We move pallets between production and the packing hall, about 40 runs a shift, and can't get drivers for it. I want a driverless pallet truck that picks up from the floor and sets down on the floor. No stacking. We'd build 300 a year for firms like ours, which run the trucks themselves and pay for every repair. Their own fitters must be able to change wheels and worn pivots.

It carries 1,500 kg with the load centre 600 mm from the fork heel. Pallets are 1,000 × 1,200 mm, entered from the 1,000 mm end and open to the floor. The openings are 100 mm high, between a 145 mm centre block and 100 mm outer blocks. Lift the pallet at least 90 mm clear of the floor. Loads stand up to 1,650 mm high as carried, and the truck must still know where it is. Our goods lift takes 2 t in all, so the truck gets 450 kg. Keep it within 2,000 mm long, 1,100 wide and 2,150 high, and let it turn within a 1.5 m radius. I need 1.2 m/s laden on the long runs, on level indoor concrete with lips up to 10 mm. It works an eight-hour shift and may top up at a dock between jobs. Stay on 24 V like the rest of the fleet. ISO 3691-4 applies, and someone on foot must be able to take over and drive it away.

Factory cost should stay under 15,000 euros. We're an ordinary machine builder: machining, sheet metal, welding, painting and electrical assembly in house, with the usual suppliers for castings, forgings, mouldings, gears, heat treatment, hydraulics and controls.

**Design reasoning**

## What the pallet and the goods lift dictate

Positions are in mm: x from the fork heel toward the drive end, y from the centre line, z from the floor.

- The forks must run under 100 mm, so their top is at 85. They lift 120, to 205, which puts the pallet 105 clear of the floor.
- Laden, the truck weighs 1,900 kg. Rolling at 2% takes 1,900 × 9.81 × 0.02 = 373 N. Accelerating at 0.5 m/s² adds 950 N.
- The worst load is 14.7 kN at x = -600.

## Layout

| Choice | Taken | Alternative at the brief's limits | Why it loses |
|---|---|---|---|
| Carrying the load | Wheels inside the forks | Counterbalance: load 700 from a front axle, ballast at most 700 behind it | Needs about 1,500 kg of ballast; the whole truck may weigh 450 |
| Drive | One steered wheel, two sprung castors | Two fixed driven wheels | The load wheels don't steer, so two fixed axles would scrub; a turntable needs a second motor and gearbox |
| Lifting | One upright cylinder, linkage and push rods | A cylinder in each fork | 26 kN at 160 bar needs a 46 bore; the fork is 43 deep inside |
| Load wheels | Tandem pair in each fork | One 74 mm wheel | With the forks up it would carry 7.0 kN, or 720 kg; it's rated for 500 |

Steering through ±90° lets the truck turn about its load wheels. The bumper's corner then sweeps hypot(1,133, 335) + 150 = 1,332 mm.

## Lifting level with one cylinder

The machine is two frames. The drive frame carries the drive wheel and tower; the fork frame carries the forks and batteries. Cranks and upper links, 270 between pins, join them as a parallelogram. They start 60 below level and end 60 above, so the forks come back to the same x. A 60 × 5 cross tube makes one rocker of both cranks, so the forks rise together.

The load and the fork frame (about 123 kg with batteries) need 16 kN. On a 40 mm bore that is 127 bar before friction; the pack gives 160.

As the forks rise, the rocker pushes a rod in each fork, which swings the wheel arm down. With the forks low, a bogie carries 6.4 kN at 112 mm from the arm pin, and the rod acts at 29 mm: 6.4 × 112 / 29 = 25 kN. I take 26 kN with the truck's own weight.

- **Rod:** 25 mm square, 799 between eyes. As a plain bar it buckles at π² × 210,000 × 32,550 / 799² = 106 kN. The M16 length adjuster sits near the rear end, where bending is small; taken as 62 mm of bare thread, it still lowers this to about 46 kN, against the 26.
- **Bushes:** 26,000 / (2 × 20 × 15) = 43 N/mm² at the rear eye and 41 at the head. All are wrapped bushes that a fitter can press out.
- **Fork:** 5 mm channel, 170 wide, with 10 mm doublers running unbroken from the heel ribs past the arm pin. No doubler weld then ends where the fork bends most. I estimate 73 MPa near the heel, to be tested. At x = -725, where the doublers end beside the wheel window, a load spread over 1,200 mm bends each fork with 692 N m, which gives about 125 MPa. Fatigue of the weld ends there must be worked out.

## Moving, steering and stopping

| Axis | Needed | Available |
|---|---|---|
| Drive wheel, 230 mm | (373 + 950) N × 0.115 m = 152 N m accelerating; 43 cruising | 114 N m rated, 280 peak |
| Steering at standstill | 0.7 × 9.8 kN (wheel's full rating) × 19 mm = 130 N m | 215 N m rated |
| Lift | 16 kN | 18.8 kN rated |

The 2,450 rpm motor through 21:1 gives 1.4 m/s. The steering servo has a 50:1 reducer and 20:80 gears, 200:1 in all. The pinion's hub runs in its own bush, so the tooth load stays off the reducer.

An emergency stop cuts the steering motor, and without a brake a lip could then turn the wheel while 1.9 t still rolls. A 10 mm lip under one edge of the tyre pushes with up to 0.45 × 9.8 kN at 37.5 mm, which is 165 N m. So the motor has a spring-applied brake of 1.3 N m, which holds 260 N m through 200:1. It adds 0.5 kg and 40 mm of height. A harder blow at speed is to be tested.

Each castor presses with 300 N, at 40 N/mm. On a 10 mm lip that becomes 700 N, which leaves the drive wheel about 3.2 kN laden, and about 2.5 while it accelerates a 1,650 mm high load drive end first. The 1.3 kN of thrust then needs a friction of 0.53, which polyurethane should give on dry concrete; to be tested. Three 2 mm shims over each castor come out one by one as the drive tyre wears.

The whole drive unit hangs from a crossed roller ring under one 15 mm plate. That plate is machined alone, so the welded frame needs no large machining.

## Seeing over the load and around the body

The navigation lidar looks out between 1,866 and 1,904, over any load in the brief. It stands on three levelling studs. Two corner scanners guard the drive end with a field 1.3 m long; I estimate a laden stop at 0.9 m. Forks first, the battery box shadows them, so the safety controller allows 0.3 m/s there. A hinged tiller with a belly switch lets a person drive.

## Pieces at 300 a year

At this volume I avoid tools for castings, pressings and mouldings. Cut, bent and welded steel serves the cost aim, as do catalogue drive parts.

| Pieces | Material | Process | What it asks of the shape |
|---|---|---|---|
| Forks, ribs, levers, drive frame | S355, 5 to 15 mm | Cut from plate, bent, welded | Pivots in line reamed after welding |
| Housings, heel box, tower, bumper, arch | Mostly S235, 3 to 6 mm | Cut, bent, welded | Simple bends |
| Yellow covers | DC01, 2 mm | Cut, bent | Vents cut in the flat |
| Rods, cross tube, posts, tiller arm | S355, S235 | Sawn stock | Standard bar and tube |
| Pins, link sleeves, axles | 42CrMo4 | Turned, hardened, ground | 20 mm at most pivots |
| Drive plate | S355 | Plasma cut, then milled | Ring seat and pilots in one set-up |
| Ring gear, steering pinion | 42CrMo4 | Turned, hobbed, hardened | Module 3 |
| Encoder pinion | Acetal | Turned, hobbed | Keyed; carries no drive load |
| Bearing housings, equipment plates | Aluminium 6061 | Turned; cut | Power plate left bare as a heat sink |

Bought: motors, gearbox, brake, ring, wheels, castors, hydraulics, batteries, controls and sensors.

## Leads that must move

Four battery leads, the fork sensors' lead and a CAN lead cross between the frames in a loop, clamped at both ends. Five motor leads loop above the steering axis. The hose bends at R80; it allows 75. The fork-tip leads press sideways into slit tubes with their plugs on.

## Building and mending

1. Weld, ream and coat the frames. The drive frame's pivots are reamed before its side housings close it.
2. Fit the castors, then the tower, already equipped, on two dowels.
3. Pin the linkage into the fork frame, choosing shims to take up welding error, and join the frames.
4. Lift in the drive unit from below.
5. Add hydraulics, bumper, arch, tiller, covers and batteries.

Four screws free the drive cover, which puts the oil filler and drain in reach. With the forks raised and the truck blocked up, two set screws free a load wheel's axle, which draws out under the fork wall.

For work under the drive end, a 30 mm bar of S355 slides through a hole in each side housing and rests in the windows of the crank webs. A jack lifts its outer end, and a stand then takes it beside the bumper. Even with the whole 400 kg on the two bars and the jacks 220 out from the housings, each bar sees 1,960 N × 220 / 2,651 = 163 MPa, under half its yield. I estimate the truck's centre of mass at x = 160, 150 ahead of the bars, so the load wheels stay on the floor as long as the fork ends clear it. With the forks down these have 37 under them, 340 beyond the bogie pins, and touch once the bars have risen 37 × 1,061 / 340 = 115 mm; the chocked wheels would then lift off. So the forks are raised first, which gives 157, and blocked up once the bars are on their stands. The bars, each with a collar that stops it at the housing, and chocks for the load wheels are to come with the truck; they aren't in the model yet.

## Check

| Target | Verdict |
|---|---|
| 1,500 kg at 600 mm | Load wheels met: 360 kg on each, of 500. Lift: 127 bar of 160, with the linkage's friction still to be worked out. Forks: 125 MPa of 355, but weld fatigue open; stress to be tested |
| Pallet openings | Met: 15 mm above the forks; 53 mm to the outer blocks over the pin ends |
| 90 mm clear of the floor | Met: 105 |
| Position over 1,650 mm loads | Met: lidar window from 1,866 |
| 2,000 × 1,100 × 2,150 mm | Met with the tiller up: 1,753 × 970 × 1,913. Missed with it down: 2,220 long. Question to the buyer: must this and the turning radius hold while someone leads it? If so, a hold-to-run hand control on a lead must replace the tiller; a shorter arm would bring the walker's feet to the bumper |
| 450 kg | 400 estimated; to be weighed |
| 1.5 m turning radius | Met with the tiller up: 1.33 m. Missed with it down: over 1.6 |
| 1.2 m/s laden | Met drive end first: 1.4 m/s. Forks first, 0.3 |
| 10 mm lips | Clearance met, barely, and only on new tyres: 12 under the wheel arms with the forks down, which 2 mm of tread wear uses up. The controls must therefore raise the forks before a lip. Missed laden from a standstill: lifting the first load wheels over a sharp lip takes at least 6 kN, and the drive wheel gives 280 / 0.115 = 2.4 kN at peak. At speed, to be tested. Question to the buyer: can the lips be ramped at 1 in 20? That takes 1,900 × 9.81 × 0.05 + 373 = 1.3 kN |
| Eight-hour shift | To be tested. 2.05 kWh, used down to 25%, needs over an hour at the dock per shift if the mean draw is 400 W. That leaves 40 runs under 10.5 minutes each. Question to the buyer: how long are the routes? |
| 24 V | Met |
| ISO 3691-4, takeover on foot | Tiller provided; stopping distance and safety functions to be tested, and their performance levels calculated |
| Repair by own fitters | Met for load wheels and most pivots. The castors and the drive wheel unscrew from below with the drive end on stands; room for the tools is to be tested. The load wheels are chocked first, with the forks already raised, since the only travel brake leaves the floor with the drive wheel. Missed so far for the two pins that join the cranks to the drive frame. They sit beside the drive unit; if they can't be reached from below, it must come out first, which needs the bumper off and the drive end jacked high. With both pins out the frames come apart, and the drive frame alone could tip on its two bars; how to prop both frames must be worked out |
| 15,000 euros | Not costed; the parts list must be priced before release. Plate work, one cylinder, one drive wheel and catalogue units serve it |

Trade-offs I accept: if one battery pack drops out, the truck must hold its draw under 80 A. At 680 mm over the forks it can't enter the narrow end of an 800 mm pallet.

The model that follows has neither a hand control on a lead nor props for the parted frames; its release waits for the props, the open sums above and the buyer's three answers.

design.py (build123d, millimetres) builds the pieces and their assembly, and ends with product, the parts list, where each made piece names the folder of its shop programs. Its other words: bodies: what moves as one, the first standing still; joins: how the copies of a body hold; joints: a tree, each at 0 in the pose drawn; stops: copies that meet at the end of a range; loops: pins that close a linkage; couples: gears, screws, belts and cables; rolls: how it runs on the floor; springs: their two ends; cables: drawn only; order: each copy with the way it comes from, and how far; show: about six seconds of the product at work; along: threaded on before the wire is fixed; carries: the load of its use; yearly: how many are made in a year; spec: the ratings, loads, sizes and flows of such a product; drives: what moves each axis; tools: tool points with their payload; unit: two parts of one bought reducer or screw. Part 1 of 6:

FILE: design.py
"""Autonomous low-lift pallet truck, 1,500 kg. x = 0 at the fork heel, forks toward -x, left is +y."""

import math

from build123d import *


SIDES = (1, -1)  # left, right
PLATE, WALL, SHEET, SKIN = 10, 6, 3, 2  # frame plate, frame wall, tower sheet, cover sheet
THICK = 15  # deck and levers
CLEAR = {3: 3.4, 4: 4.5, 5: 5.5, 6: 6.6, 8: 9, 10: 11, 12: 13}  # screw holes, ISO 273
PITCH = {3: 0.5, 4: 0.7, 5: 0.8, 6: 1, 8: 1.25, 10: 1.5, 12: 1.75, 16: 2}
PIN, ROD_PIN, TILLER_PIN = 20, 16, 12  # f7 in H7
PIN_PLAY, PRESS, SEAT_PRESS, END_PLAY, PIN_HEAD_H, PIN_TAIL = 0.03, 0.03, 0.02, 0.2, 3, 3
PIN_HEAD, LEAD_IN = {20: 25, 12: 17}, 0.5
SHIM_D, SHIM_T, SHIM_PLAY = {20: 28, 12: 18}, 2, 0.5  # DIN 988; at the pivots they are chosen at assembly, 0 to 4.5 thick, to take up what welding leaves
THRUST_D, THRUST_T = 36, 1.5  # ISO 6525 thrust washers
CLIP_OUT, SIDE_PLAY = SHIM_T + SHIM_PLAY, SHIM_T + THRUST_T + SHIM_PLAY  # from a wall to a circlip, and to a lever of another weldment
CIRCLIP = {25: (1.2, 23.9, 4.4, 3, 2, 4.2), 20: (1.2, 19, 4, 2.6, 2, 3.6),
           12: (1, 11.5, 3.3, 1.8, 1.7, 3.3)}  # DIN 471: thickness, groove, lug, back, plier hole, gap
BUSH_SEAT = {35: 39, 20: 23, 16: 18}  # ISO 3547 wrapped bushes

# Forks
FORK_L, FORK_W, FORK_T, FORK_R = 1220, 170, 5, 10
FORK_Y, FORK_TOP, FORK_LOW = 255, 85, 37
FORK_IN = FORK_W / 2 - FORK_T
SKID_X, NOSE_X, NOSE_Z, NOSE_SHOULDER, NOSE_HALF = -1090, -1166, 65, -1190, 54
TIP_HOLE_X, TIP_HOLE = -1171, 48
TIP_SCREW_X, TIP_SCREW_PITCH = -1113, 30
WINDOW_W, WINDOWS = 96, [(-745, 146, 16), (-626, 44, 8)]  # middle, length, corner radius
LUG_R = 17
DOUBLER_TOP, DOUBLER_BACK, DOUBLER_NOSE = 70, 120, [(-672, FORK_LOW), (-725, 62)]
CONDUIT, CONDUIT_WALL, CONDUIT_SLIT, CONDUIT_VEE, CONDUIT_X = 8, 1.5, 3.6, 3, (-980, -160)  # the tip sensor's 4 mm lead runs in the fork's corner

# Heel box
HEEL_HALF, HEEL_DEEP, HEEL_R = 380, 210, 10
HEEL_LOW, HEEL_SILL, HEEL_TOP = 38, 300, 842
HEEL_CUT = [(135, HEEL_LOW), (168, 75), (HEEL_DEEP, 75)]
SEAM_LOW_X, SEAM_TOP_X, SEAM_GAP = 81, 137, 2
BROW_Z, RIDGE_X, COVER_R, COVER_LIP = 790, 128, 4, 22
COVER_BOLT, PIN_PORT, PIN_PORT_D = (172, 765), (96, 142), 28
RATING_AT, RATING, RATING_T = (165, 676), (68, 48), 1
RIB_Y = FORK_Y - FORK_IN + PLATE / 2  # ribs, webs and uprights stand in this plane
OUTER_RIB_Y = FORK_Y + FORK_IN - PLATE / 2
RIB_FRONT, RIB_BACK, RIB_TOP, RIB_NOTCH_Z, RIB_NOTCH_R = 28, 206, 796, 184, 40
SHELF_Z, MID_SHELF_BACK = HEEL_SILL - WALL, 130
BEAM, BEAM_WALL, BEAM_X, BEAM_Z = 60, 5, 172, 760
BATTERY, BATTERY_R, BATTERY_AT = (135, 140, 400), 8, (116, 304)  # each pack stands against the side wall
BAY_BACK_Y, BAY_BACK_LOW = 222, 190  # fully raised, the backs still reach 40 below the decks, so no gap opens and shuts there
TIE_X, TIE_D, TIE_L, STRAP_W = (43, 189), 6, 425, 30
BAY_STOP_Y, BAY_STOP_L, BAY_STOP_PITCH, BAY_STOP_TRAVEL = BATTERY_AT[1] - (BATTERY[1] + STRAP_W) / 2, 152, 60, 10
FLAP_W, FLAP_L, FLAP_AT, FLAP_LEAN, KNUCKLE_R, LEAF_T = 130, 136, (-5, 262), 14, 4, 2.5
FLAP_SCREW_Z, FLAP_SCREW_PITCH = 284, 51
VANE_Z, VANE_END, VANE_HOOK, VANE_SLOT, VANE_SLOT_Z = (154, 170), 16, 10, 8, (141, 172)
FLAP_SENSOR, FLAP_SENSOR_Y, FLAP_LUG_Y = (25, 165), -3.5, -10  # the vane covers it from 5 degrees on, 20 mm before the flap hangs plumb
JUNCTION_AT, JUNCTION_PITCH = (70, 90), 80

# Lift linkage, as (x, z): cranks and upper links make a parallelogram
STROKE = 120
ARM_AT, ARM_BOGIE, ARM_ROD = (-638, 32), (-112, 25), (18, 29)
CRANK_AT, CRANK_ROD, LINK_SPAN = (82, 126), (97, -68), (263, STROKE / 2)
LINK_AT, LINK_R, LINK_BOLT, LINK_SLEEVE, LINK_FLANGE = (60, 660), 22, 12, THICK + 2 * SIDE_PLAY, 30
LEVER_Y = RIB_Y + PLATE / 2 + SIDE_PLAY + THICK / 2
HUB_HALF, CRANK_HALF = FORK_IN - PLATE - 1, FORK_IN - PLATE - SIDE_PLAY  # of a wheel arm, and of a crank's hub
CRANK_HUB, CRANK_R, CRANK_END_R, EAR_R = 50, 40, 24, 20
CROSS_TUBE, CROSS_WALL, CROSS_ALONG = 60, 5, 80  # it makes one rocker of both cranks, so that the forks lift together
FRAME_PIN_OUT, KEEPER, KEEPER_IN, KEEPER_PITCH, PULLER = 12, (56, 20), 4, 36, (6, 14)
ARM_SPACER, ARM_SPACER_AT, ARM_SPIGOT, ARM_SPIGOT_L, CHEEK_R = 20, (-14, 29), 12, 11, 20
ROD_BAR, FRONT_ROD, REAR_ROD, ROD_THREAD, ROD_TAP, STUD_IN = 25, 642, 95, 16, 34, 24  # the adjuster lies near an end, where it doesn't buckle
ROD_HEAD, ROD_HEAD_HALF, ROD_BUSH_L = 50, HUB_HALF - THICK - 1, 20
REAR_BAR, RAM_EYE_W = 35, 25
EAR_Y, RAM_LUG_Y = ((width + 1 + PLATE) / 2 for width in (REAR_BAR, RAM_EYE_W))
LOAD_WHEEL, LOAD_WHEEL_W, LOAD_CORE, AXLE_PITCH, BOGIE_R = 74, 82, 58, 78, 19
BOGIE_Y, BOGIE_SPIGOT, BOGIE_CROWN = LOAD_WHEEL_W / 2 + SHIM_T + PLATE / 2, 16, 16
AXLE_GROOVE = (4, 1.5)  # width and depth, for the set screw's dog point
ROCK_STEP = 16.5  # with the forks down a bogie rocks this far each way, for a step of 22 mm
ROCK, ROCK_R, ROCK_PIN, ROCK_PIN_L, ROCK_SLOT, ROCK_LUG_R = (-ROCK_STEP, 85), 24, 6, 24, 7, 9  # a pin in an arc slot keeps the bogie from flipping
RAM_X, RAM_Z, RAM_CLOSED, RAM_LUG_R, RAM_LUG_LOW = 190, 400, 295, 22, 200
RAM_BORE, RAM_ROD, RAM_TUBE, RAM_PORTS = 40, 25, 50, (46, 194)


def plus(a, b):
    return tuple(p + q for p, q in zip(a, b))


def tight(d):
    """The undersize reamer for a dowel pin that is to stay in."""
    return round(d - PRESS, 2)


def polar(r, angle):
    return r * math.cos(math.radians(angle)), r * math.sin(math.radians(angle))


BOGIE_AT, FRONT_EYE, REAR_EYE = plus(ARM_AT, ARM_BOGIE), plus(ARM_AT, ARM_ROD), plus(CRANK_AT, CRANK_ROD)
CRANK_FOOT, LINK_FOOT, RAM_TOP = plus(CRANK_AT, LINK_SPAN), plus(LINK_AT, LINK_SPAN), RAM_Z + RAM_CLOSED
CROSS_AT = plus(CRANK_AT, polar(CROSS_ALONG, math.degrees(math.atan2(LINK_SPAN[1], LINK_SPAN[0]))))
KEEPER_HOLES = [(s * KEEPER_PITCH / 2, PIN / 2 - KEEPER_IN + KEEPER[1] / 2) for s in SIDES]  # from the frame pin's axis
ROD_L = math.dist(FRONT_EYE, REAR_EYE)
ROD_SLOPE = math.degrees(math.atan2(REAR_EYE[1] - FRONT_EYE[1], REAR_EYE[0] - FRONT_EYE[0]))
ROD_GAP = ROD_L - FRONT_ROD - REAR_ROD
STUD_THREAD = ROD_GAP / 2 + STUD_IN - 7
CONDUIT_AT = plus((FORK_IN - FORK_R, FORK_TOP - FORK_T - FORK_R), polar(FORK_R - CONDUIT / 2, 45))  # toward the middle, and height
BOGIE_AXLES = [(s * AXLE_PITCH / 2, LOAD_WHEEL / 2 - BOGIE_AT[1]) for s in SIDES]
BOGIE_NOSE_UP = FORK_TOP - FORK_T - BOGIE_AT[1] - BOGIE_R - polar(AXLE_PITCH / 2, ROCK_STEP)[1] - polar(BOGIE_AXLES[1][1], ROCK_STEP)[0]
BOGIE_NOSE = plus(BOGIE_AXLES[1], polar(BOGIE_NOSE_UP, 90 + ROCK_STEP))  # it meets the fork's top plate before the leading tyre can
ROCK_ANGLE = math.degrees(math.atan(ARM_BOGIE[1] / ARM_BOGIE[0])) - 90  # square to the arm

# Drive frame and bumper
FRAME_X, FRAME_HALF, FRAME_LOW, FRAME_BACK, DECK_TOP = 228, 372, 40, 385, 350
FRAME_IN, DECK_LOW = FRAME_X + PLATE, DECK_TOP - THICK
LIP_TOP, HOUSING_END, HOUSING_R = 380, 232, 8
HOOD_HALF, HOOD_BACK, HOOD_R, HOOD_LOW, HOOD_TOP = 462, 430, 75, 139, 198
EAR_HALF, BUMPER_BOLT = 436, (412, 60)
EAR_TOP = 100  # the scanners look along the flanks over it
BUMPER_HALF, BUMPER_BACK, BUMPER_R, BUMPER_TOP = 485, 533, 150, 62
EDGE_W, EDGE_GRIP, APRON_Z = 20, 5, 44
APRON_TOP = APRON_Z + WALL
BACK_X, FACET = 510, 616  # the rear face, and x + y along the slanted faces
SKIRT = [(FRAME_IN, FRAME_HALF), (384, FRAME_HALF), (432, 258), (432, 187)]
APRON_HOLLOW = [(FRAME_IN, 360), (383, 360), (426, 255), (426, 176), (500, 102)]
OUTER_WEB_Y = LEVER_Y + THICK / 2 + SIDE_PLAY + PLATE / 2
CASTOR_AT, CASTOR_H, CASTOR_HX, CASTOR_HY = (328, 271), 122, 80, 60
CASTOR_SHIMS = 3  # a side; one comes out for each 2 mm that the drive tyre's tread wears
CASTOR_SEAT = CASTOR_H + CASTOR_SHIMS * SKIN
SCANNER_AT, SCANNER_W, SCANNER_HOLES = (381, 404), 60, 44  # they hang in the hoods' corners, and their fields meet 23 mm beyond the bumper
PAD_X, PAD_L, PAD_PITCH, PAD_Z = 320, 40, 30, HOOD_TOP - SHEET - PLATE
SCANNER_WAY, SCANNER_WAY_D, EDGE_WAY_X, EDGE_WAY_D = (265, 165), 16, 260, 20
STAND_AT, STAND_BAR = (311, 261), 30  # for work underneath, a bar through each housing rests in the crank webs' windows, and a stand takes its outer end
SLOT_Z = (118, 256)  # where the cranks pass the front plate
UPRIGHT_X, BRIDGE_Z = 247, 790
BRIDGE_TOP = BRIDGE_Z + PLATE
DRIVE_HALF, KEEPER_NOTCH = 170, (66, 10)  # the drive unit comes out downward on its plate, past the keepers
RAIL_X, RAIL_Y, RAIL_TOP, RAIL_SCREWS = (244, 404), (138, 197), DECK_TOP + THICK, [(253, 159), (390, 159)]
FRONT_SCREWS, FRONT_TAB = [(s * 60, DECK_LOW + THICK / 2) for s in SIDES], 12
RISER, RISER_D = (336, 233), 26  # cable way up each side
TRUNK, TRUNK_SIZE = (332, 0), (44, 190)  # cable way into the tower
LEAD_Y, LEAD_PITCH, LIFT_LEAD_PITCH, LEAD_SLOT, CLAMP_EAR, CLAMP_H = 40, 14, 12, 14, 15, 17  # leads that move are clamped abreast
LANES, LIFT_LANES = [LEAD_Y + k * LEAD_PITCH for k in range(5)], [LEAD_Y + k * LIFT_LEAD_PITCH for k in range(6)]
LIFT_LEAD_X, MOTOR_LEAD_X, CLAMP_SHELF_Z, CLAMP_SHELF_W = (107, 260), 374, 664, 26
LIFT_SENSORS, LIFT_SENSOR_OUT = [(264, 686), (264, 754)], SIDE_PLAY - 2  # the upper link covers one within 10 mm of each end of the stroke
CHARGE_Z, CHARGE_PITCH, CHARGE_WAY, GUARD_SCREW_Y = 200, 130, (440, -140), 70

# Drive and steering unit
STEER_X, WHEEL_D, WHEEL_W, WHEEL_PCD = 378, 230, 75, 80
SLEW_BORE, SLEW_OD, SLEW_W, SLEW_TRACK, SLEW_IN_PCD, SLEW_OUT_PCD, SLEW_N, SLEW_SINK = 115, 240, 28, 178, 139, 217, 8, 8.6
SEAT_DEEP, DECK_HOLE, SPIGOT_H, BOSS_D, NECK_D = 2, 190, 5, 166, 70
SLEW_TOP, SLEW_SEAT = DECK_LOW + SEAT_DEEP, SLEW_OD + 0.04
SLEW_Z = SLEW_TOP - SLEW_W
MODULE, RING_TEETH, PINION_TEETH, RING_W, PINION_W, BACKLASH = 3, 80, 20, 20, 20, 0.15
RING_Z = SLEW_Z - SEAT_DEEP - RING_W
PINION_ANGLE = 126
PINION_AT = plus((STEER_X, 0), polar(MODULE * (RING_TEETH + PINION_TEETH) / 2, PINION_ANGLE))
FLANGE_D, FLANGE_Z, MOTOR_Z, FLANGE_SINK = 196, 352, 368, 12
MOTOR_D, MOTOR_TOP, MOTOR_PCD, MOTOR_SPIGOT, MOTOR_SPIGOT_H, MOTOR_SHAFT = 150, 580, 176, 110, 4, 19  # IEC 80 spigot and shaft
BRAKE_D, BRAKE_L, BRAKE_PCD, BRAKE_FLANGE = 128, 48.4, 112, 9
BRAKE_Z = MOTOR_TOP + BRAKE_FLANGE
HELICAL, BEVEL, LAY_Y = 3, 7, 66
SERVO_D, SERVO_PILOT, SERVO_PILOT_H, SERVO_PCD, SERVO_SHAFT, SERVO_SHAFT_L = 80, 50, 4, 70, 20, 40
SERVO_Z = DECK_TOP + PLATE
SERVO_SHOULDER_Z, SERVO_KEY_Z, SERVO_END_Z = SERVO_Z - SERVO_PILOT_H - 1, SERVO_Z - 23, SERVO_Z - SERVO_SHAFT_L
PINION_HUB, PINION_BUSH_L, PINION_BUSH_Z, END_WASHER = 35, 20, RING_Z + PINION_W + 3, (25, 3)  # the bush takes the tooth load off the reducer
ENCODER_PILOT, ENCODER_PILOT_H, ENCODER_PCD, ENCODER_SHAFT, ENCODER_SHAFT_L = 36, 10, 48, 10, 20
ENCODER_HUB, ENCODER_WASHER, ENCODER_SHOULDER, ENCODER_SHOULDER_Z = 28, (16, 2), 12, DECK_TOP - ENCODER_PILOT_H - 1
ENCODER_KEY_Z, ENCODER_END_Z = ENCODER_SHOULDER_Z - ENCODER_SHAFT_L / 2, ENCODER_SHOULDER_Z - ENCODER_SHAFT_L
KEY_W, KEY_L, MOTOR_KEY_L, KEY_IN, KEY_OUT = 6, 20, 32, 3.5, 2.8  # DIN 6885 A
ENCODER_KEY_W, ENCODER_KEY_L, ENCODER_KEY_IN, ENCODER_KEY_OUT = 3, 12, 1.8, 1.4
DOG_Z, DOG_PIN, DOG_IN, STOP_PIN, STOP_R, STOP_ANGLE, SWITCH_R, SWITCH_PITCH = 360, 10, 24, 12, 109, 99, 124, 18
SWITCH_ANGLES = (0, 90, -90)
PACK_AT, PACK_Z, PACK_PITCH = (290, -120), 607, 50


def ring_of(d, count, start=0, about=(0, 0)):
    return [plus(about, polar(d / 2, start + k * 360 / count)) for k in range(count)]


SLEW_INNER = ring_of(SLEW_IN_PCD, SLEW_N, 180 / SLEW_N)
SLEW_OUTER = ring_of(SLEW_OUT_PCD, SLEW_N, 180 / SLEW_N)
MOTOR_HOLES, BRAKE_HOLES, WHEEL_HOLES = ring_of(MOTOR_PCD, 4, 45), ring_of(BRAKE_PCD, 3, 90), ring_of(WHEEL_PCD, 5, 90)
SERVO_HOLES, ENCODER_HOLES = ring_of(SERVO_PCD, 4, PINION_ANGLE + 45), ring_of(ENCODER_PCD, 3, -PINION_ANGLE)
ENCODER_AT = (PINION_AT[0], -PINION_AT[1])
STOPS = [plus((STEER_X, 0), polar(STOP_R, s * STOP_ANGLE)) for s in SIDES]
SWITCH_HOLES = [plus(plus((STEER_X, 0), polar(SWITCH_R, a)), polar(s * SWITCH_PITCH / 2, a + 90)) for a in SWITCH_ANGLES for s in SIDES]

# Tower and arch
TOWER_X, TOWER_HALF, TOWER_TOP, TOWER_BACK = 240, 260, 1492, 396
TOWER_IN, ROOF_Z, FOOT_TOP = TOWER_X + SHEET, TOWER_TOP - WALL, BRIDGE_TOP + WALL
FLANGE_X, CONSOLE_X, CONSOLE_TOP = 281, 305, 1355
TOWER_PLAY, TOWER_HEM = UPRIGHT_X - TOWER_IN, 5  # the tower stands on its foot alone: its panel clears the frame by these, beside and below
COVER_NOTCH = (HOUSING_END - 3, LIP_TOP + 3)  # y and z: the drive cover comes straight back over the housings' lips
POST, POST_WALL, POST_Y = 40, 5, 165
FOOT_BOLTS = [(x, s * y) for x, y in ((264, 222), (364, 150)) for s in SIDES]
FOOT_DOWEL, FOOT_DOWEL_L, FOOT_DOWELS = 8, 20, [(300, s * 215) for s in SIDES]  # they keep the lidar's aim
HATCH, HATCH_Z, LINK_SLOT_Z = (310, 230), 535, (672, 782)
LUG_W, LUG_H, LUG_Y, BRIDGE_SCREW_Y, FACET_SCREW_Y = 30, 26, (190, 70), 60, 205
VENT_W, VENT_L, VENT_PITCH, VENT_N, VENT_Z = 6, 140, 14, 6, (450, 690, 900, 1380)
CAMERA_Z, CAMERA_WINDOW, CAMERA_HOLES = 1421, (150, 62), (182, 59)
STRIP_X, STRIP_Z, STRIP_SIZE, STRIP_PITCH = 283, 1186, (32, 330, 16), 280
BUTTON_X, BUTTON_Z, STOP_Z, KEY_Z = 278, (1005, 937), 971, (898, 843)
REAR_STOP = (185, 1240)
ARCH_Z, ARCH_TOP, ARCH_BACK, CAP_HALF, CAP_FLOOR = 1747, 1864, 358, 154, WALL
CAP_LUG_IN, CAP_LUG_Y = 15, 116
CAP_SCREWS = [(TOWER_IN + CAP_LUG_IN, CAP_LUG_Y), (ARCH_BACK - SHEET - CAP_LUG_IN, -CAP_LUG_Y)]  # the cap lifts off for levelling the lidar
LEG_RETURN, LEG_FOOT, LEG_NOTCH, LEG_RELIEF = 172, 220, [(TOWER_X, 1530), (276, 1568), (276, 1668), (TOWER_X, 1710)], 3
LEG_WINDOW = [(288, 1655), (340, 1605), (340, 1717), (288, 1717)]
LEG_BOLTS = [(x, s * 236) for x in (262, 328) for s in SIDES]
ANTENNA_AT, LIDAR_WAY, LIDAR_WAY_D = (308, 1541), (340, -196), 16
LIDAR_X, LIDAR_D, LIDAR_Z, LIDAR_TOP, LIDAR_STUD = 308, 78, 1790, 1913, 60
LIDAR_HOLES, LIDAR_STUDS = ring_of(64, 3), [(340, 50), (285, 0), (340, -50)]
SOCKET_D, SOCKET_DEEP, LIDAR_SOCKET_Y, CAMERA_SOCKET_Y = 12, 6, 7, (85, 48)  # M12 sockets, one for Ethernet and one for 24 V
CARRIER_X, CARRIER_HALF, CARRIER_Z = (274, 350), 60, LIDAR_Z - PLATE
LAMP_AT, LAMP_SIZE, LAMP_FOOT_X, LAMP_HALF, LAMP_PITCH = (442, 1531), (104, 116, 60), 388, 28, 30
ROOF_WAYS = [LIDAR_WAY, (LIDAR_WAY[0], -LIDAR_WAY[1]), (LAMP_FOOT_X - 32, 0)]

# Tiller
TILLER_X, TILLER_Z, TILLER_BAR, TILLER_TAIL, TILLER_L = 458, 894, 40, 32, 366
HOUSING_D, HOUSING_LOW, HOUSING_FLANGE, HOUSING_FLANGE_H, HOUSING_PCD = 68, 752, 98, 16, 83
SPINDLE_D, SPINDLE_HEAD_Z, SPINDLE_HEAD_H, SPINDLE_BORE, SPINDLE_END, SENSOR_PCD, SENSOR_H = 25, 826, 16, 14, 714, 58, 16
SWIVEL_PIN, SWIVEL_PIN_L, STOP_BAR, STOP_BAR_L, TILLER_SLEEVE = 8, 24, 10, 60, 16
SWIVEL = 45  # each way; the wheel follows by wire through twice the angle
GATE_X, GATE_T, GATE_HALF, GATE_TAB, GATE_TAB_Y = 399, 8, 52, 20, 36  # a shoe on the arm runs on the gate's pad, and keeps the grips at least 34 mm off the tower
GATE_Z, GATE_SCREWS = (80, 124), [(s * 35, 88) for s in SIDES]  # the pad, above the pin
SHOE_Z, SHOE_HALF, SHOE_R, SHOE_REACH = 100, 56, 10, TILLER_X - GATE_X - GATE_T - WALL - 1
FULL_LOCK_TILT = 18  # upright, the gate holds the tiller straight; from this tilt on it lets it swivel to its stops
SWIVEL_STOP = SWIVEL + 2 * math.degrees(math.asin(SWIVEL_PIN / HOUSING_PCD))
YOKE_Y, YOKE_HALF, YOKE_BACK = TILLER_BAR / 2 + 0.5 + PLATE / 2, 38, 44
STOP_BAR_AT = (-(TILLER_BAR + STOP_BAR) / 2, (TILLER_BAR + STOP_BAR) / 2)
SPRING_FOOT, SPRING_EYE, SPRING_L, HEAD_SCREWS = (29, -38), (0, 200), 245, (TILLER_L - 15, TILLER_L - 40)
TILLER_SENSOR = (31, 26)  # the arm covers it from 20 to 80 degrees; outside these the truck brakes
HOUSING_HOLES, SENSOR_HOLES, SENSOR_RING_Z = ring_of(HOUSING_PCD, 4, 0), ring_of(SENSOR_PCD, 3, 0), 728
TILLER_SLOT = (14, 75)  # width, and height above the pin: the head's lead leaves the tube here in an easy curve
COLLAR_BORE, COLLAR_R, COLLAR_NOSE, CENTRING_Z, ANCHOR_X, ANCHOR_EYE = 22, 20, 24, 721, 372, 10
CENTRING_WIRE, CENTRING_D, CENTRING_COILS, CENTRING_FREE = 2.5, 16, 40, 125  # 4 N/mm
FIXED_EYE = (ANCHOR_X, RIB_Y - PLATE / 2 - ANCHOR_EYE)
CENTRING_ANGLE = math.degrees(math.atan2(FIXED_EYE[1], FIXED_EYE[0] - TILLER_X))
COLLAR_EYE = plus((TILLER_X, 0), polar(COLLAR_NOSE + ANCHOR_EYE, CENTRING_ANGLE))
CENTRING_L = math.dist(COLLAR_EYE, FIXED_EYE)

# Equipment in the tower: middle (y, z), width, height, depth
MOUNT_X, MOUNT_HALF, MOUNT_EDGE, EAR_T, EAR_IN = TOWER_IN + POST, POST_Y + POST / 2, 14, 4, 7
POWER_PLATE, CONTROL_PLATE = (834, 1128), (1140, 1458)
POWER_GEAR = {"Traction controller": [((62, 940), 165, 146, 62)], "Steering drive": [((70, 1078), 130, 66, 34)],
              "Main contactor": [((-70, 1050), 46, 96, 62)], "Charge contactor": [((-21, 1072), 40, 76, 44)],
              "Fuse block": [((-125, 1050), 26, 76, 26)], "Power fuse": [((-90, z), 110, 32, 30) for z in (880, 925, 970)]}
CONTROL_GEAR = {"Navigation computer": [((45, 1395), 200, 120, 56)], "Safety controller": [((-27, 1272), 90, 120, 84)],
                "DC converter": [((-105, 1420), 84, 60, 34)], "Wi-Fi client": [((-106, 1360), 84, 50, 24)],
                "Terminal strip": [((0, 1174), 300, 66, 44)], "Horn": [((-113, 1265), 70, 54, 32)]}
BOARD_AT, BOARD, BOARD_T, BOARD_HOLES, BOARD_PLUGS, STANDOFF_L = (95, 1282), (130, 90), 1.6, (120, 80), (-42, -9, 34), 10


def corners(middle, w, h):
    return [plus(middle, (a * w / 2, b * h / 2)) for a in SIDES for b in SIDES]


def ears(middle, w, h, _deep):
    """Where a unit is screwed down: four corners if it is large, else its two ends."""
    if min(w, h) > 100:
        return corners(middle, w - 2 * EAR_IN, h - 2 * EAR_IN)
    return [plus(middle, (s * (w / 2 - EAR_IN), 0) if w > h else (0, s * (h / 2 - EAR_IN))) for s in SIDES]


def gear_holes(gear):
    return [spot for units in gear.values() for unit in units for spot in ears(*unit)]


def plate_holes(span):
    return [(s * POST_Y, z) for z in (span[0] + MOUNT_EDGE, span[1] - MOUNT_EDGE) for s in SIDES]


# ---------------------------------------------------------------- sketch tools

UP, DOWN = (Align.CENTER, Align.CENTER, Align.MIN), (Align.CENTER, Align.CENTER, Align.MAX)


def outline(*points):
    """A polygon through these corners, in either sense."""
    area = sum(a[0] * b[1] - a[1] * b[0] for a, b in zip(points, points[1:] + points[:1]))
    with BuildSketch() as sketch:
        Polygon(*(points if area > 0 else points[::-1]), align=None)
    return sketch.sketch


def span(u0, u1, v0, v1, r=0):
    """A rectangle between these limits, with round corners if r is given."""
    with BuildSketch() as sketch:
        with Locations(((u0 + u1) / 2, (v0 + v1) / 2)):
            RectangleRounded(abs(u1 - u0), abs(v1 - v0), r) if r else Rectangle(abs(u1 - u0), abs(v1 - v0))
    return sketch.sketch


def both(half):
    """Points on the left side, then their mirror images in reverse."""
    return [*half, *[(x, -y) for x, y in half[::-1]]]


def near(sketch, *points):
    return [min(sketch.vertices(), key=lambda v: math.dist((v.X, v.Y), p)) for p in points]


def rounded(points, r, *which):
    """A polygon with some corners (all, if none is named) rounded."""
    with BuildSketch() as sketch:
        add(outline(*points))
        fillet(near(sketch, *(which or points)), r)
    return sketch.sketch


def hull(*circles):
    """Circles (centre, radius), counter-clockwise, and the tangents between them."""
    pairs = list(zip(circles, circles[1:] + circles[:1]))
    normals = [math.degrees(math.atan2(b[1] - a[1], b[0] - a[0]) - math.acos((ra - rb) / math.dist(a, b))) for (a, ra), (b, rb) in pairs]
    with BuildSketch() as sketch:
        with BuildLine():
            for k, ((a, ra), (b, rb)) in enumerate(pairs):
                arc = CenterArc(a, ra, normals[k - 1], (normals[k] - normals[k - 1]) % 360)
                Line(arc @ 1, plus(b, polar(rb, normals[k])))
        make_face()
    return sketch.sketch


def lever(a, ra, b, rb):
    """Two circles and the tangents between them."""
    way, lean = math.degrees(math.atan2(b[1] - a[1], b[0] - a[0])), math.degrees(math.acos((ra - rb) / math.dist(a, b)))
    with BuildSketch() as sketch:
        with BuildLine():
            one = ThreePointArc(plus(a, polar(ra, way + lean)), plus(a, polar(ra, way + 180)), plus(a, polar(ra, way - lean)))
            two = ThreePointArc(plus(b, polar(rb, way - lean)), plus(b, polar(rb, way)), plus(b, polar(rb, way + lean)))
            Line(one @ 1, two @ 0)
            Line(two @ 1, one @ 0)
        make_face()
    return sketch.sketch


def bent(path, t, r):
    """The section of a bent sheet: one face runs along path, the metal lies to its left, r is the inside radius."""
    normals = [Vector(a[1] - b[1], b[0] - a[0]).normalized() for a, b in zip(path, path[1:])]
    mitres = [(m + n) / (1 + m.dot(n)) for m, n in zip([normals[0], *normals], [*normals, normals[-1]])]
    other = [plus(p, (t * m.X, t * m.Y)) for p, m in zip(path, mitres)]
    with BuildSketch() as sketch:
        add(outline(*path, *other[::-1]))
        for k in range(1, len(path) - 1):
            outer, inner = (path[k], other[k]) if normals[k - 1].cross(normals[k]).Z > 0 else (other[k], path[k])
            fillet(near(sketch, outer), r + t)
            fillet(near(sketch, inner), r)
    return sketch.sketch


def holes(d, *spots):
    """Circles of one diameter, to cut from a sketch."""
    with BuildSketch() as sketch:
        with Locations(*spots):
            Circle(d / 2)
    return sketch.sketch


def rods(d, length, way, *spots):
    """Round bars from each spot along way: the room that a drill leaves."""
    with BuildPart() as bars:
        with Locations(*[Plane(spot, z_dir=way).location for spot in spots]):
            Cylinder(d / 2, length, align=UP)
    return bars.part


def rims(part, *diameters):
    """The mouths of the round holes of these diameters."""
    return part.edges().filter_by(GeomType.CIRCLE).filter_by(lambda edge: edge.is_closed and round(2 * edge.radius, 2) in diameters)


def turned(profile):
    """A solid of revolution about z from (radius, z) corners."""
    with BuildPart() as solid:
        with BuildSketch(Plane.XZ):
            add(outline(*profile))
        revolve(axis=Axis.Z)
    return solid.part


def teeth(count):
    """An involute spur gear, 20 degrees, with a tooth on +x."""
    pitch = MODULE * count / 2
    base, tip, root = pitch * math.cos(math.radians(20)), pitch + MODULE, pitch - 1.25 * MODULE
    involute = lambda r: math.degrees(math.sqrt(max(r / base, 1) ** 2 - 1) - math.acos(min(base / r, 1)))
    half = lambda r: math.degrees((math.pi * MODULE / 2 - BACKLASH) / (2 * pitch)) + involute(pitch) - involute(r)
    radii = [max(base, root) + (tip - max(base, root)) * k / 4 for k in range(5)]
    with BuildSketch() as gear:
        with BuildLine():
            for a in (k * 360 / count for k in range(count)):
                for s in SIDES:
                    Spline([polar(r, a + s * half(r)) for r in radii])
                    if root < base:
                        Line(polar(root, a + s * half(base)), polar(base, a + s * half(base)))
                ThreePointArc(polar(tip, a - half(tip)), polar(tip, a), polar(tip, a + half(tip)))
                ThreePointArc(polar(root, a + half(root)), polar(root, a + 180 / count), polar(root, a + 360 / count - half(root)))
        make_face()
    return gear.sketch


def mirrored(part):
    with BuildPart() as other:
        add(mirror(part, Plane.XZ, mode=Mode.PRIVATE))
    return other.part


CUT = Mode.SUBTRACT

# ---------------------------------------------------------------- fork frame


def fork_side(top, *ends):
    """A fork wall's outline down to its lower edge, with the lug of the arm pin."""
    with BuildSketch() as side:
        add(outline(*ends, (ends[-1][0], top), (ends[0][0], top)))
        add(holes(2 * LUG_R, ARM_AT))
        fillet(near(side, *[(ARM_AT[0] + s * LUG_R, FORK_LOW) for s in SIDES]), 12)
        add(holes(PIN, ARM_AT), mode=CUT)
    return side.sketch


def make_fork():
    flat = FORK_IN - FORK_R
    with BuildPart() as fork:
        with BuildSketch(Plane.YZ):
            add(bent([(FORK_W / 2, 0), (FORK_W / 2, FORK_TOP), (-FORK_W / 2, FORK_TOP), (-FORK_W / 2, 0)], FORK_T, FORK_R))
        extrude(amount=NOSE_X)
        with BuildSketch(Plane.XZ):
            add(fork_side(FORK_TOP, (0, FORK_LOW), (SKID_X, FORK_LOW), (NOSE_X, NOSE_Z)))
        extrude(amount=FORK_W, both=True, mode=Mode.INTERSECT)
        with BuildSketch(Plane.XY.offset(FORK_TOP)):
            add(rounded(both([(NOSE_X, flat), (NOSE_SHOULDER, flat), (-FORK_L, NOSE_HALF)]), 10,
                        *both([(NOSE_SHOULDER, flat), (-FORK_L, NOSE_HALF)])))
        extrude(amount=-FORK_T)
        with BuildSketch(Plane.XY.offset(FORK_TOP)):
            add(holes(TIP_HOLE, (TIP_HOLE_X, 0)))
            for x, length, r in WINDOWS:
                with Locations((x, 0)):
                    RectangleRounded(length, WINDOW_W, r)
        extrude(amount=-FORK_T, mode=CUT)
        with Locations(*[(TIP_SCREW_X, s * TIP_SCREW_PITCH / 2, FORK_TOP) for s in SIDES]):
            CounterSinkHole(CLEAR[5] / 2, 1.12 * 5, counter_sink_angle=90)  # ISO 10642 M5
    return fork.part


def make_pivot_doubler():
    with BuildPart() as doubler:
        with BuildSketch(Plane.XZ):
            add(fork_side(DOUBLER_TOP, (DOUBLER_BACK, FORK_LOW), *DOUBLER_NOSE))
        extrude(amount=PLATE / 2, both=True)
    return doubler.part


def round_tube(d, wall, length):
    with BuildPart() as tube:
        Cylinder(d / 2, length)
        Hole(d / 2 - wall)
    return tube.part


def make_fork_conduit():  # slit from end to end: the lead is pressed in from the side, with its plugs on
    length = CONDUIT_X[1] - CONDUIT_X[0]
    with BuildPart() as conduit:
        add(round_tube(CONDUIT, CONDUIT_WALL, length))
        with BuildSketch():
            add(span(0, CONDUIT / 2, -CONDUIT_SLIT / 2, CONDUIT_SLIT / 2))
            add(outline((CONDUIT / 2 - CONDUIT_VEE, 0), *both([(CONDUIT / 2, CONDUIT_VEE)])))  # the lips' lead-in
        extrude(amount=length / 2, both=True, mode=CUT)
    return conduit.part


def make_heel_wall():
    with BuildPart() as wall:
        with BuildSketch():
            add(bent([(HEEL_DEEP, HEEL_HALF), (0, HEEL_HALF), (0, -HEEL_HALF), (HEEL_DEEP, -HEEL_HALF)], WALL, HEEL_R))
        extrude(amount=HEEL_TOP)
        with BuildSketch(Plane.XZ):
            add(outline((0, HEEL_LOW), *HEEL_CUT, (HEEL_DEEP, HEEL_TOP), (SEAM_TOP_X, HEEL_TOP), (SEAM_LOW_X, HEEL_SILL), (0, HEEL_SILL)))
            add(lever(CRANK_AT, PIN_PORT_D / 2, PIN_PORT, PIN_PORT_D / 2), mode=CUT)  # for a drift on the crank pin
            add(holes(CLEAR[6], COVER_BOLT), mode=CUT)
        extrude(amount=HEEL_HALF, both=True, mode=Mode.INTERSECT)
        with BuildSketch(Plane.YZ):
            for s in SIDES:  # rods and doublers pass into the forks
                add(span(s * FORK_Y - FORK_IN, s * FORK_Y + FORK_IN, 0, FORK_TOP - FORK_T, FORK_R))
            add(holes(6, *[(k * FLAP_SCREW_PITCH, FLAP_SCREW_Z) for k in (-1, 0, 1)]))
            add(span(-VANE_SLOT / 2, VANE_SLOT / 2, *VANE_SLOT_Z, 2))
        extrude(amount=WALL, mode=CUT)
    return wall.part


def make_heel_rail():
    with BuildPart() as rail:
        with BuildSketch(Plane.YZ.offset(HEEL_DEEP)):
            add(span(WALL - HEEL_HALF, HEEL_HALF - WALL, RIB_TOP, HEEL_TOP))
        extrude(amount=-WALL)
    return rail.part


def make_rating_plate():
    with BuildPart() as plate:
        with BuildSketch(Plane.XZ):
            RectangleRounded(*RATING, 3)
        extrude(amount=RATING_T)
    return plate.part


RIB_FOOT = [(WALL, DOUBLER_TOP), (DOUBLER_BACK, DOUBLER_TOP)]  # both ribs stand on their doublers


def make_inner_rib():
    with BuildPart() as rib:
        with BuildSketch(Plane.XZ):
            notch = (DOUBLER_BACK, RIB_NOTCH_Z)  # for the cross tube
            add(rounded([*RIB_FOOT, notch, (RIB_BACK, RIB_NOTCH_Z), (RIB_BACK, RIB_TOP), (RIB_FRONT, RIB_TOP), (RIB_FRONT, SHELF_Z),
                         (WALL, SHELF_Z)], RIB_NOTCH_R, notch))
            add(span(RIB_FRONT + 40, DOUBLER_BACK, 212, 265, 25), mode=CUT)  # fork-tip lead
            add(span(RIB_FRONT + 40, RIB_BACK - 40, 345, 600, 25), mode=CUT)
            add(span(RIB_FRONT + 25, BEAM_X - BEAM / 2 - 15, 715, 775, 20), mode=CUT)  # battery leads
            add(holes(PIN, CRANK_AT), mode=CUT)
            add(holes(CLEAR[LINK_BOLT], LINK_AT), mode=CUT)
        extrude(amount=PLATE / 2, both=True)
    return rib.part


def make_outer_rib():
    with BuildPart() as rib:
        with BuildSketch(Plane.XZ):
            add(outline(*RIB_FOOT, HEEL_CUT[1], (RIB_BACK, HEEL_CUT[1][1]), (RIB_BACK, SHELF_Z), (WALL, SHELF_Z)))
            add(span(RIB_FRONT + 40, RIB_BACK - 40, 190, 265, 25), mode=CUT)
            add(holes(PIN, CRANK_AT), mode=CUT)
        extrude(amount=PLATE / 2, both=True)
    return rib.part


BAY_STOP_SCREWS = [(BATTERY_AT[0] + s * BAY_STOP_PITCH / 2, BAY_STOP_Y) for s in SIDES]


def make_battery_shelf():
    inner, outer = RIB_Y + PLATE / 2, HEEL_HALF - WALL
    with BuildPart() as shelf:
        with BuildSketch():
            add(outline((WALL, inner), (RIB_BACK, inner), (RIB_BACK, outer), (WALL + HEEL_R, outer), (WALL, outer - HEEL_R)))
            add(holes(TIE_D, *[(x, BATTERY_AT[1]) for x in TIE_X]), mode=CUT)
            add(holes(6, *BAY_STOP_SCREWS), mode=CUT)
        extrude(amount=WALL / 2, both=True)
    return shelf.part


def make_battery_back():
    with BuildPart() as back:
        with BuildSketch(Plane.YZ.offset(RIB_BACK)):
            Rectangle(HEEL_HALF - WALL - BAY_BACK_Y, RIB_TOP - BAY_BACK_LOW, align=(Align.CENTER, Align.MIN))
        extrude(amount=SHEET)
    return back.part


def make_middle_shelf():
    with BuildPart() as shelf:
        with BuildSketch():
            add(span(WALL, MID_SHELF_BACK, PLATE / 2 - RIB_Y, RIB_Y - PLATE / 2))
            add(holes(5, *[plus(JUNCTION_AT, (0, s * JUNCTION_PITCH / 2)) for s in SIDES]), mode=CUT)
            add(holes(RISER_D, (JUNCTION_AT[0], 0)), mode=CUT)
        extrude(amount=WALL)
    return shelf.part


def lead_slot(x, lanes):
    return span(x - LEAD_SLOT / 2, x + LEAD_SLOT / 2, lanes[0] - LEAD_SLOT / 2, lanes[-1] + LEAD_SLOT / 2, 5)


def clamp_holes(x, lanes):
    return [(x, lanes[-1] + CLAMP_EAR), (x, lanes[0] - CLAMP_EAR)]


def make_clamp_shelf():
    with BuildPart() as shelf:
        with BuildSketch():
            add(span(-CLAMP_SHELF_W / 2, CLAMP_SHELF_W / 2, LEAD_Y - CLAMP_EAR - 10, RIB_Y - PLATE / 2))
            add(lead_slot(0, LIFT_LANES), mode=CUT)
            add(holes(5, *clamp_holes(0, LIFT_LANES)), mode=CUT)
        extrude(amount=WALL)
    return shelf.part


def box_tube(side, wall, length):
    with BuildPart() as tube:
        with BuildSketch():
            RectangleRounded(side, side, 2 * wall)
            RectangleRounded(side - 2 * wall, side - 2 * wall, wall, mode=CUT)
        extrude(amount=length)
    return tube.part


def make_crossbeam():
    with BuildPart() as beam:
        add(box_tube(BEAM, BEAM_WALL, 2 * RIB_Y - PLATE))
        add(rods(6, 2 * BEAM_WALL, (1, 0, 0), (-BEAM / 2, 0, BEAM)), mode=CUT)  # vent
    return beam.part


def make_ram_hanger():
    under, pin = BEAM_Z - BEAM / 2, (RAM_X, RAM_TOP)
    with BuildPart() as hanger:
        with BuildSketch(Plane.XZ):
            add(outline((BEAM_X - BEAM / 2 + 4, under), plus(pin, (-RAM_LUG_R + 2, 0)), plus(pin, (RAM_LUG_R - 2, 0)),
                        (RAM_X + RAM_LUG_R - 2, under)))
            add(holes(2 * RAM_LUG_R - 4, pin))
            add(holes(PIN, pin), mode=CUT)
        extrude(amount=PLATE / 2, both=True)
    return hanger.part


def seam_x(z):
    return SEAM_LOW_X - SEAM_GAP + (SEAM_TOP_X - SEAM_LOW_X) * (z - HEEL_SILL) / (HEEL_TOP - HEEL_SILL)


def lid_path():
    return [(HEEL_DEEP - WALL - 1, HEEL_TOP), (RIDGE_X, HEEL_TOP), (0, BROW_Z)]


def make_battery_cover():
    slope = (HEEL_TOP - BROW_Z) / RIDGE_X
    under = lambda x: BROW_Z + slope * x - SKIN * math.hypot(1, slope)
    corner, low = COVER_R + SKIN, HEEL_SILL + SEAM_GAP
    with BuildPart() as cover:
        with BuildSketch():
            add(bent([(SEAM_TOP_X, HEEL_HALF), (0, HEEL_HALF), (0, -HEEL_HALF), (SEAM_TOP_X, -HEEL_HALF)], SKIN, COVER_R))
        extrude(amount=HEEL_TOP)
        with BuildSketch(Plane.XZ):
            top = HEEL_TOP - SKIN - 0.5
            add(outline((0, HEEL_SILL + corner), (corner + 2, HEEL_SILL + corner), (corner + 2, low), (seam_x(low), low),
                        (seam_x(top), top),
                        (RIDGE_X, top), (corner + 2, under(corner + 2)), (corner + 2, under(0)), (0, under(0))))
        extrude(amount=HEEL_HALF, both=True, mode=Mode.INTERSECT)
        with BuildSketch(Plane.XZ):  # the lower edge turns in and stands on the sill
            add(bent([(0, HEEL_SILL + 2 * corner), (0, HEEL_SILL), (COVER_LIP, HEEL_SILL)], SKIN, COVER_R))
        extrude(amount=HEEL_HALF - 2 * corner, both=True)
    return cover.part


def make_battery_lid():
    with BuildPart() as lid:
        with BuildSketch(Plane.XZ):
            add(bent(lid_path(), SKIN, COVER_R))
        extrude(amount=HEEL_HALF, both=True)
        with BuildSketch(Plane.XY.offset(BROW_Z)):  # it lies between the side walls
            for s in SIDES:
                add(span(seam_x(HEEL_TOP), HEEL_DEEP, s * (HEEL_HALF - WALL - 0.5), s * HEEL_HALF))
        extrude(amount=HEEL_TOP - BROW_Z, mode=CUT)
    return lid.part


def make_lid_tab():
    with BuildPart() as tab:
        with BuildSketch(Plane.XZ):
            add(span(COVER_BOLT[0] - 20, COVER_BOLT[0] + 20, COVER_BOLT[1] - 18, HEEL_TOP - SKIN))
            add(holes(6, COVER_BOLT), mode=CUT)
        extrude(amount=WALL / 2, both=True)
    return tab.part


def make_battery_strap():
    with BuildPart() as strap:
        with BuildSketch():
            add(lever((TIE_X[0], 0), STRAP_W / 2, (TIE_X[1], 0), STRAP_W / 2))
            add(holes(CLEAR[TIE_D], *[(x, 0) for x in TIE_X]), mode=CUT)
        extrude(amount=WALL)
    return strap.part


def make_battery_stop():  # it is slid up until its slanted horns bear on the pack's corners, so the pocket takes 135 to 145 mm
    edge, end = STRAP_W / 2, BAY_STOP_L / 2
    slant = BATTERY[0] / 2 - edge - BATTERY_R * (2 - math.sqrt(2))
    half = [(-edge, end), (edge + 7, end), (edge + 7, slant + edge + 7), (edge - 2, slant + edge - 2)]
    with BuildPart() as stop:
        with BuildSketch():
            add(rounded([(x, y) for y, x in both(half)], 2))
            with GridLocations(BAY_STOP_PITCH, 1, 2, 1):
                SlotOverall(BAY_STOP_TRAVEL + CLEAR[6], CLEAR[6], rotation=90, mode=CUT)
        extrude(amount=WALL)
    return stop.part


def make_pallet_flap():
    with BuildPart() as flap:
        with BuildSketch(Plane.YZ.offset(-LEAF_T)):
            add(span(-FLAP_W / 2, FLAP_W / 2, -FLAP_L - KNUCKLE_R, -KNUCKLE_R, 3))
        extrude(amount=-SHEET)
    return flap.part


def make_flap_vane():  # it passes the flap's switch, and its hook behind the heel wall is the flap's outward stop
    (low, high), lean = VANE_Z, math.radians(FLAP_LEAN)
    on_flap = lambda z: (FLAP_AT[0] - LEAF_T / math.cos(lean) + (z - FLAP_AT[1]) * math.tan(lean), z)
    with BuildPart() as vane:
        with BuildSketch(Plane.XZ):
            add(outline(on_flap(low), (VANE_END, low), (VANE_END, high + VANE_HOOK), (WALL, high + VANE_HOOK), (WALL, high), on_flap(high)))
        extrude(amount=SHEET / 2, both=True)
    return vane.part


def make_flap_switch_lug():
    x, z = FLAP_SENSOR
    with BuildPart() as bracket:
        with BuildSketch(Plane.XZ):
            add(span(WALL, x + LUG_W / 2, z - LUG_W / 2, z + LUG_W / 2))
            add(holes(12, FLAP_SENSOR), mode=CUT)
        extrude(amount=WALL / 2, both=True)
    return bracket.part


# ---------------------------------------------------------------- lift linkage


def make_crank_hub():
    with BuildPart() as hub:
        add(round_tube(CRANK_HUB, (CRANK_HUB - BUSH_SEAT[PIN]) / 2, 2 * CRANK_HALF))
        chamfer(rims(hub, CRANK_HUB), 1)
        chamfer(rims(hub, BUSH_SEAT[PIN]), LEAD_IN)
    return hub.part


def make_cross_tube():
    with BuildPart() as tube:
        add(round_tube(CROSS_TUBE, CROSS_WALL, 2 * LEVER_Y - THICK))
        add(rods(6, 2 * CROSS_WALL, (-1, 0, 0), (CROSS_TUBE / 2, 0, 0)), mode=CUT)  # vent
    return tube.part


def make_crank_arm():
    with BuildPart() as arm:
        with BuildSketch(Plane.XZ):
            add(lever((0, 0), CRANK_R, LINK_SPAN, CRANK_END_R))
            Circle(CRANK_HUB / 2 + 0.1, mode=CUT)
            add(holes(BUSH_SEAT[PIN], LINK_SPAN), mode=CUT)
        extrude(amount=THICK / 2, both=True)
        chamfer(rims(arm, BUSH_SEAT[PIN]), LEAD_IN)
    return arm.part

def make_crank_ear():
    with BuildPart() as ear:
        with BuildSketch(Plane.XZ):
            add(lever((0, 0), CRANK_R, CRANK_ROD, EAR_R))
            Circle(CRANK_HUB / 2 + 0.1, mode=CUT)
            add(holes(PIN, CRANK_ROD), mode=CUT)
        extrude(amount=PLATE / 2, both=True)
    return ear.part


def make_upper_link():
    with BuildPart() as link:
        with BuildSketch(Plane.XZ):
            add(lever((0, 0), LINK_R, LINK_SPAN, LINK_R))
            add(holes(BUSH_SEAT[PIN], (0, 0), LINK_SPAN), mode=CUT)
        extrude(amount=THICK / 2, both=True)
        chamfer(rims(link, BUSH_SEAT[PIN]), LEAD_IN)
    return link.part


def link_sleeve_profile():
    r, bore, rim = (PIN - PIN_PLAY) / 2, CLEAR[LINK_BOLT] / 2, LINK_FLANGE / 2
    return [(bore, -PIN_HEAD_H), (rim - 0.5, -PIN_HEAD_H), (rim, 0.5 - PIN_HEAD_H), (rim, 0), (r, 0), (r, LINK_SLEEVE - 0.5),
            (r - 0.5, LINK_SLEEVE), (bore, LINK_SLEEVE)]


def make_link_sleeve():  # the bolt clamps it to the frame; the link turns on it, between thrust washers at the drive frame and floating at the fork frame
    return turned(link_sleeve_profile())


def make_rod_head():
    """It spans the arm's cheeks, and has a bush at each end: the eye at the origin, the rod toward +x."""
    with BuildPart() as head:
        with BuildSketch():
            add(span(-ROD_BAR / 2, ROD_HEAD - ROD_BAR / 2, -ROD_BAR / 2, ROD_BAR / 2))
            Circle(BUSH_SEAT[ROD_PIN] / 2, mode=CUT)
        extrude(amount=ROD_HEAD_HALF, both=True)
        chamfer(rims(head, BUSH_SEAT[ROD_PIN]), LEAD_IN)
    return head.part


def make_front_rod():
    with BuildPart() as rod:
        with BuildSketch():
            add(span(ROD_HEAD - ROD_BAR / 2, FRONT_ROD, -ROD_BAR / 2, ROD_BAR / 2))
        extrude(amount=ROD_BAR / 2, both=True)
        add(rods(ROD_THREAD, ROD_TAP, (-1, 0, 0), (FRONT_ROD, 0, 0)), mode=CUT)
    return rod.part


def make_rear_rod():  # its eye has two bushes; tapped left-hand
    with BuildPart() as rod:
        with BuildSketch():
            add(span(0, REAR_ROD, -REAR_BAR / 2, REAR_BAR / 2))
            Circle(REAR_BAR / 2)
            Circle(BUSH_SEAT[PIN] / 2, mode=CUT)
        extrude(amount=REAR_BAR / 2, both=True)
        chamfer(rims(rod, BUSH_SEAT[PIN]), LEAD_IN)
        add(rods(ROD_THREAD, ROD_TAP, (-1, 0, 0), (REAR_ROD, 0, 0)), mode=CUT)
    return rod.part


def arm_spacer_profile():
    r, spigot, shoulder = ARM_SPACER / 2, (ARM_SPIGOT - 0.1) / 2, HUB_HALF - THICK
    half = [(r, shoulder), (spigot, shoulder), (spigot, shoulder + ARM_SPIGOT_L - LEAD_IN), (spigot - LEAD_IN, shoulder + ARM_SPIGOT_L),
            (0, shoulder + ARM_SPIGOT_L)]
    return both(half)


def make_arm_spacer():  # its spigots are plug-welded in the cheeks from outside, clear of the bush seats and the rod head
    return turned(arm_spacer_profile())


def make_arm_cheek():
    """A bell crank from the rod to the bogie."""
    stop = plus(ARM_BOGIE, polar(ROCK_R, ROCK_ANGLE))
    with BuildPart() as cheek:
        with BuildSketch(Plane.XZ):
            add(hull(((0, 0), CHEEK_R), (ARM_ROD, ROD_BAR / 2), (ARM_BOGIE, CHEEK_R)))
            add(lever(ARM_BOGIE, CHEEK_R - 4, stop, ROCK_LUG_R))
            add(holes(BUSH_SEAT[PIN], (0, 0), ARM_BOGIE), mode=CUT)
            add(holes(ROD_PIN, ARM_ROD), mode=CUT)
            add(holes(ARM_SPIGOT, ARM_SPACER_AT), mode=CUT)
            add(holes(tight(ROCK_PIN), stop), mode=CUT)
        extrude(amount=THICK / 2, both=True)
        chamfer(rims(cheek, BUSH_SEAT[PIN]), LEAD_IN)
    return cheek.part


def make_bogie_plate():
    play = math.degrees((ROCK_SLOT - ROCK_PIN) / 2 / ROCK_R)
    with BuildPart() as plate:
        with BuildSketch(Plane.XZ):
            add(hull((BOGIE_AXLES[0], BOGIE_R), ((0, 0), BOGIE_CROWN), (BOGIE_NOSE, BOGIE_R), (BOGIE_AXLES[1], BOGIE_R)))
            add(holes(PIN, *BOGIE_AXLES), mode=CUT)
            Circle(BOGIE_SPIGOT / 2, mode=CUT)
            with BuildLine() as track:
                CenterArc((0, 0), ROCK_R, ROCK_ANGLE + ROCK[0] + play, ROCK[1] - ROCK[0] - 2 * play)
            SlotArc(track.edge(), ROCK_SLOT, mode=CUT)
        extrude(amount=PLATE / 2, both=True)
        add(rods(5, BOGIE_R, (0, 0, 1), *[(x, 0, z - BOGIE_R) for x, z in BOGIE_AXLES]), mode=CUT)  # set screws
        add(rods(5, BOGIE_CROWN, (0, 0, 1), (0, 0, 0)), mode=CUT)
    return plate.part


def pin_profile(d, grip, seat):
    """A headed pin, tight in its first wall, with room for a shim ring before its circlip groove; the head bears on z = 0 and the shank points to +z."""
    r, firm, head, (clip, groove, *_) = (d - PIN_PLAY) / 2, (d + PRESS) / 2, PIN_HEAD[d] / 2, CIRCLIP[d]
    a, b = grip + CLIP_OUT, grip + CLIP_OUT + clip + 0.1
    return [(0, -PIN_HEAD_H), (head - 0.5, -PIN_HEAD_H), (head, 0.5 - PIN_HEAD_H), (head, 0), (firm, 0), (firm, seat - 2), (r, seat - 1),
            (r, a), (groove / 2, a), (groove / 2, b), (r, b), (r, b + PIN_TAIL - 1), (r - 1, b + PIN_TAIL), (0, b + PIN_TAIL)]


PINS = {"arm": (PIN, FORK_W, FORK_T + PLATE), "crank": (PIN, 2 * FORK_IN, PLATE),
        "ram": (PIN, 2 * RAM_LUG_Y + PLATE, PLATE), "rod": (PIN, 2 * EAR_Y + PLATE, PLATE),
        "tiller": (TILLER_PIN, 2 * YOKE_Y + PLATE, PLATE)}  # diameter, grip, first wall


def make_arm_pin():
    return turned(pin_profile(*PINS["arm"]))


def make_crank_pin():
    return turned(pin_profile(*PINS["crank"]))


FRAME_PIN_L, KEEPER_SLOT = FRAME_PIN_OUT + OUTER_WEB_Y - RIB_Y + PLATE + 1, (FRAME_PIN_OUT - WALL - END_PLAY, FRAME_PIN_OUT)
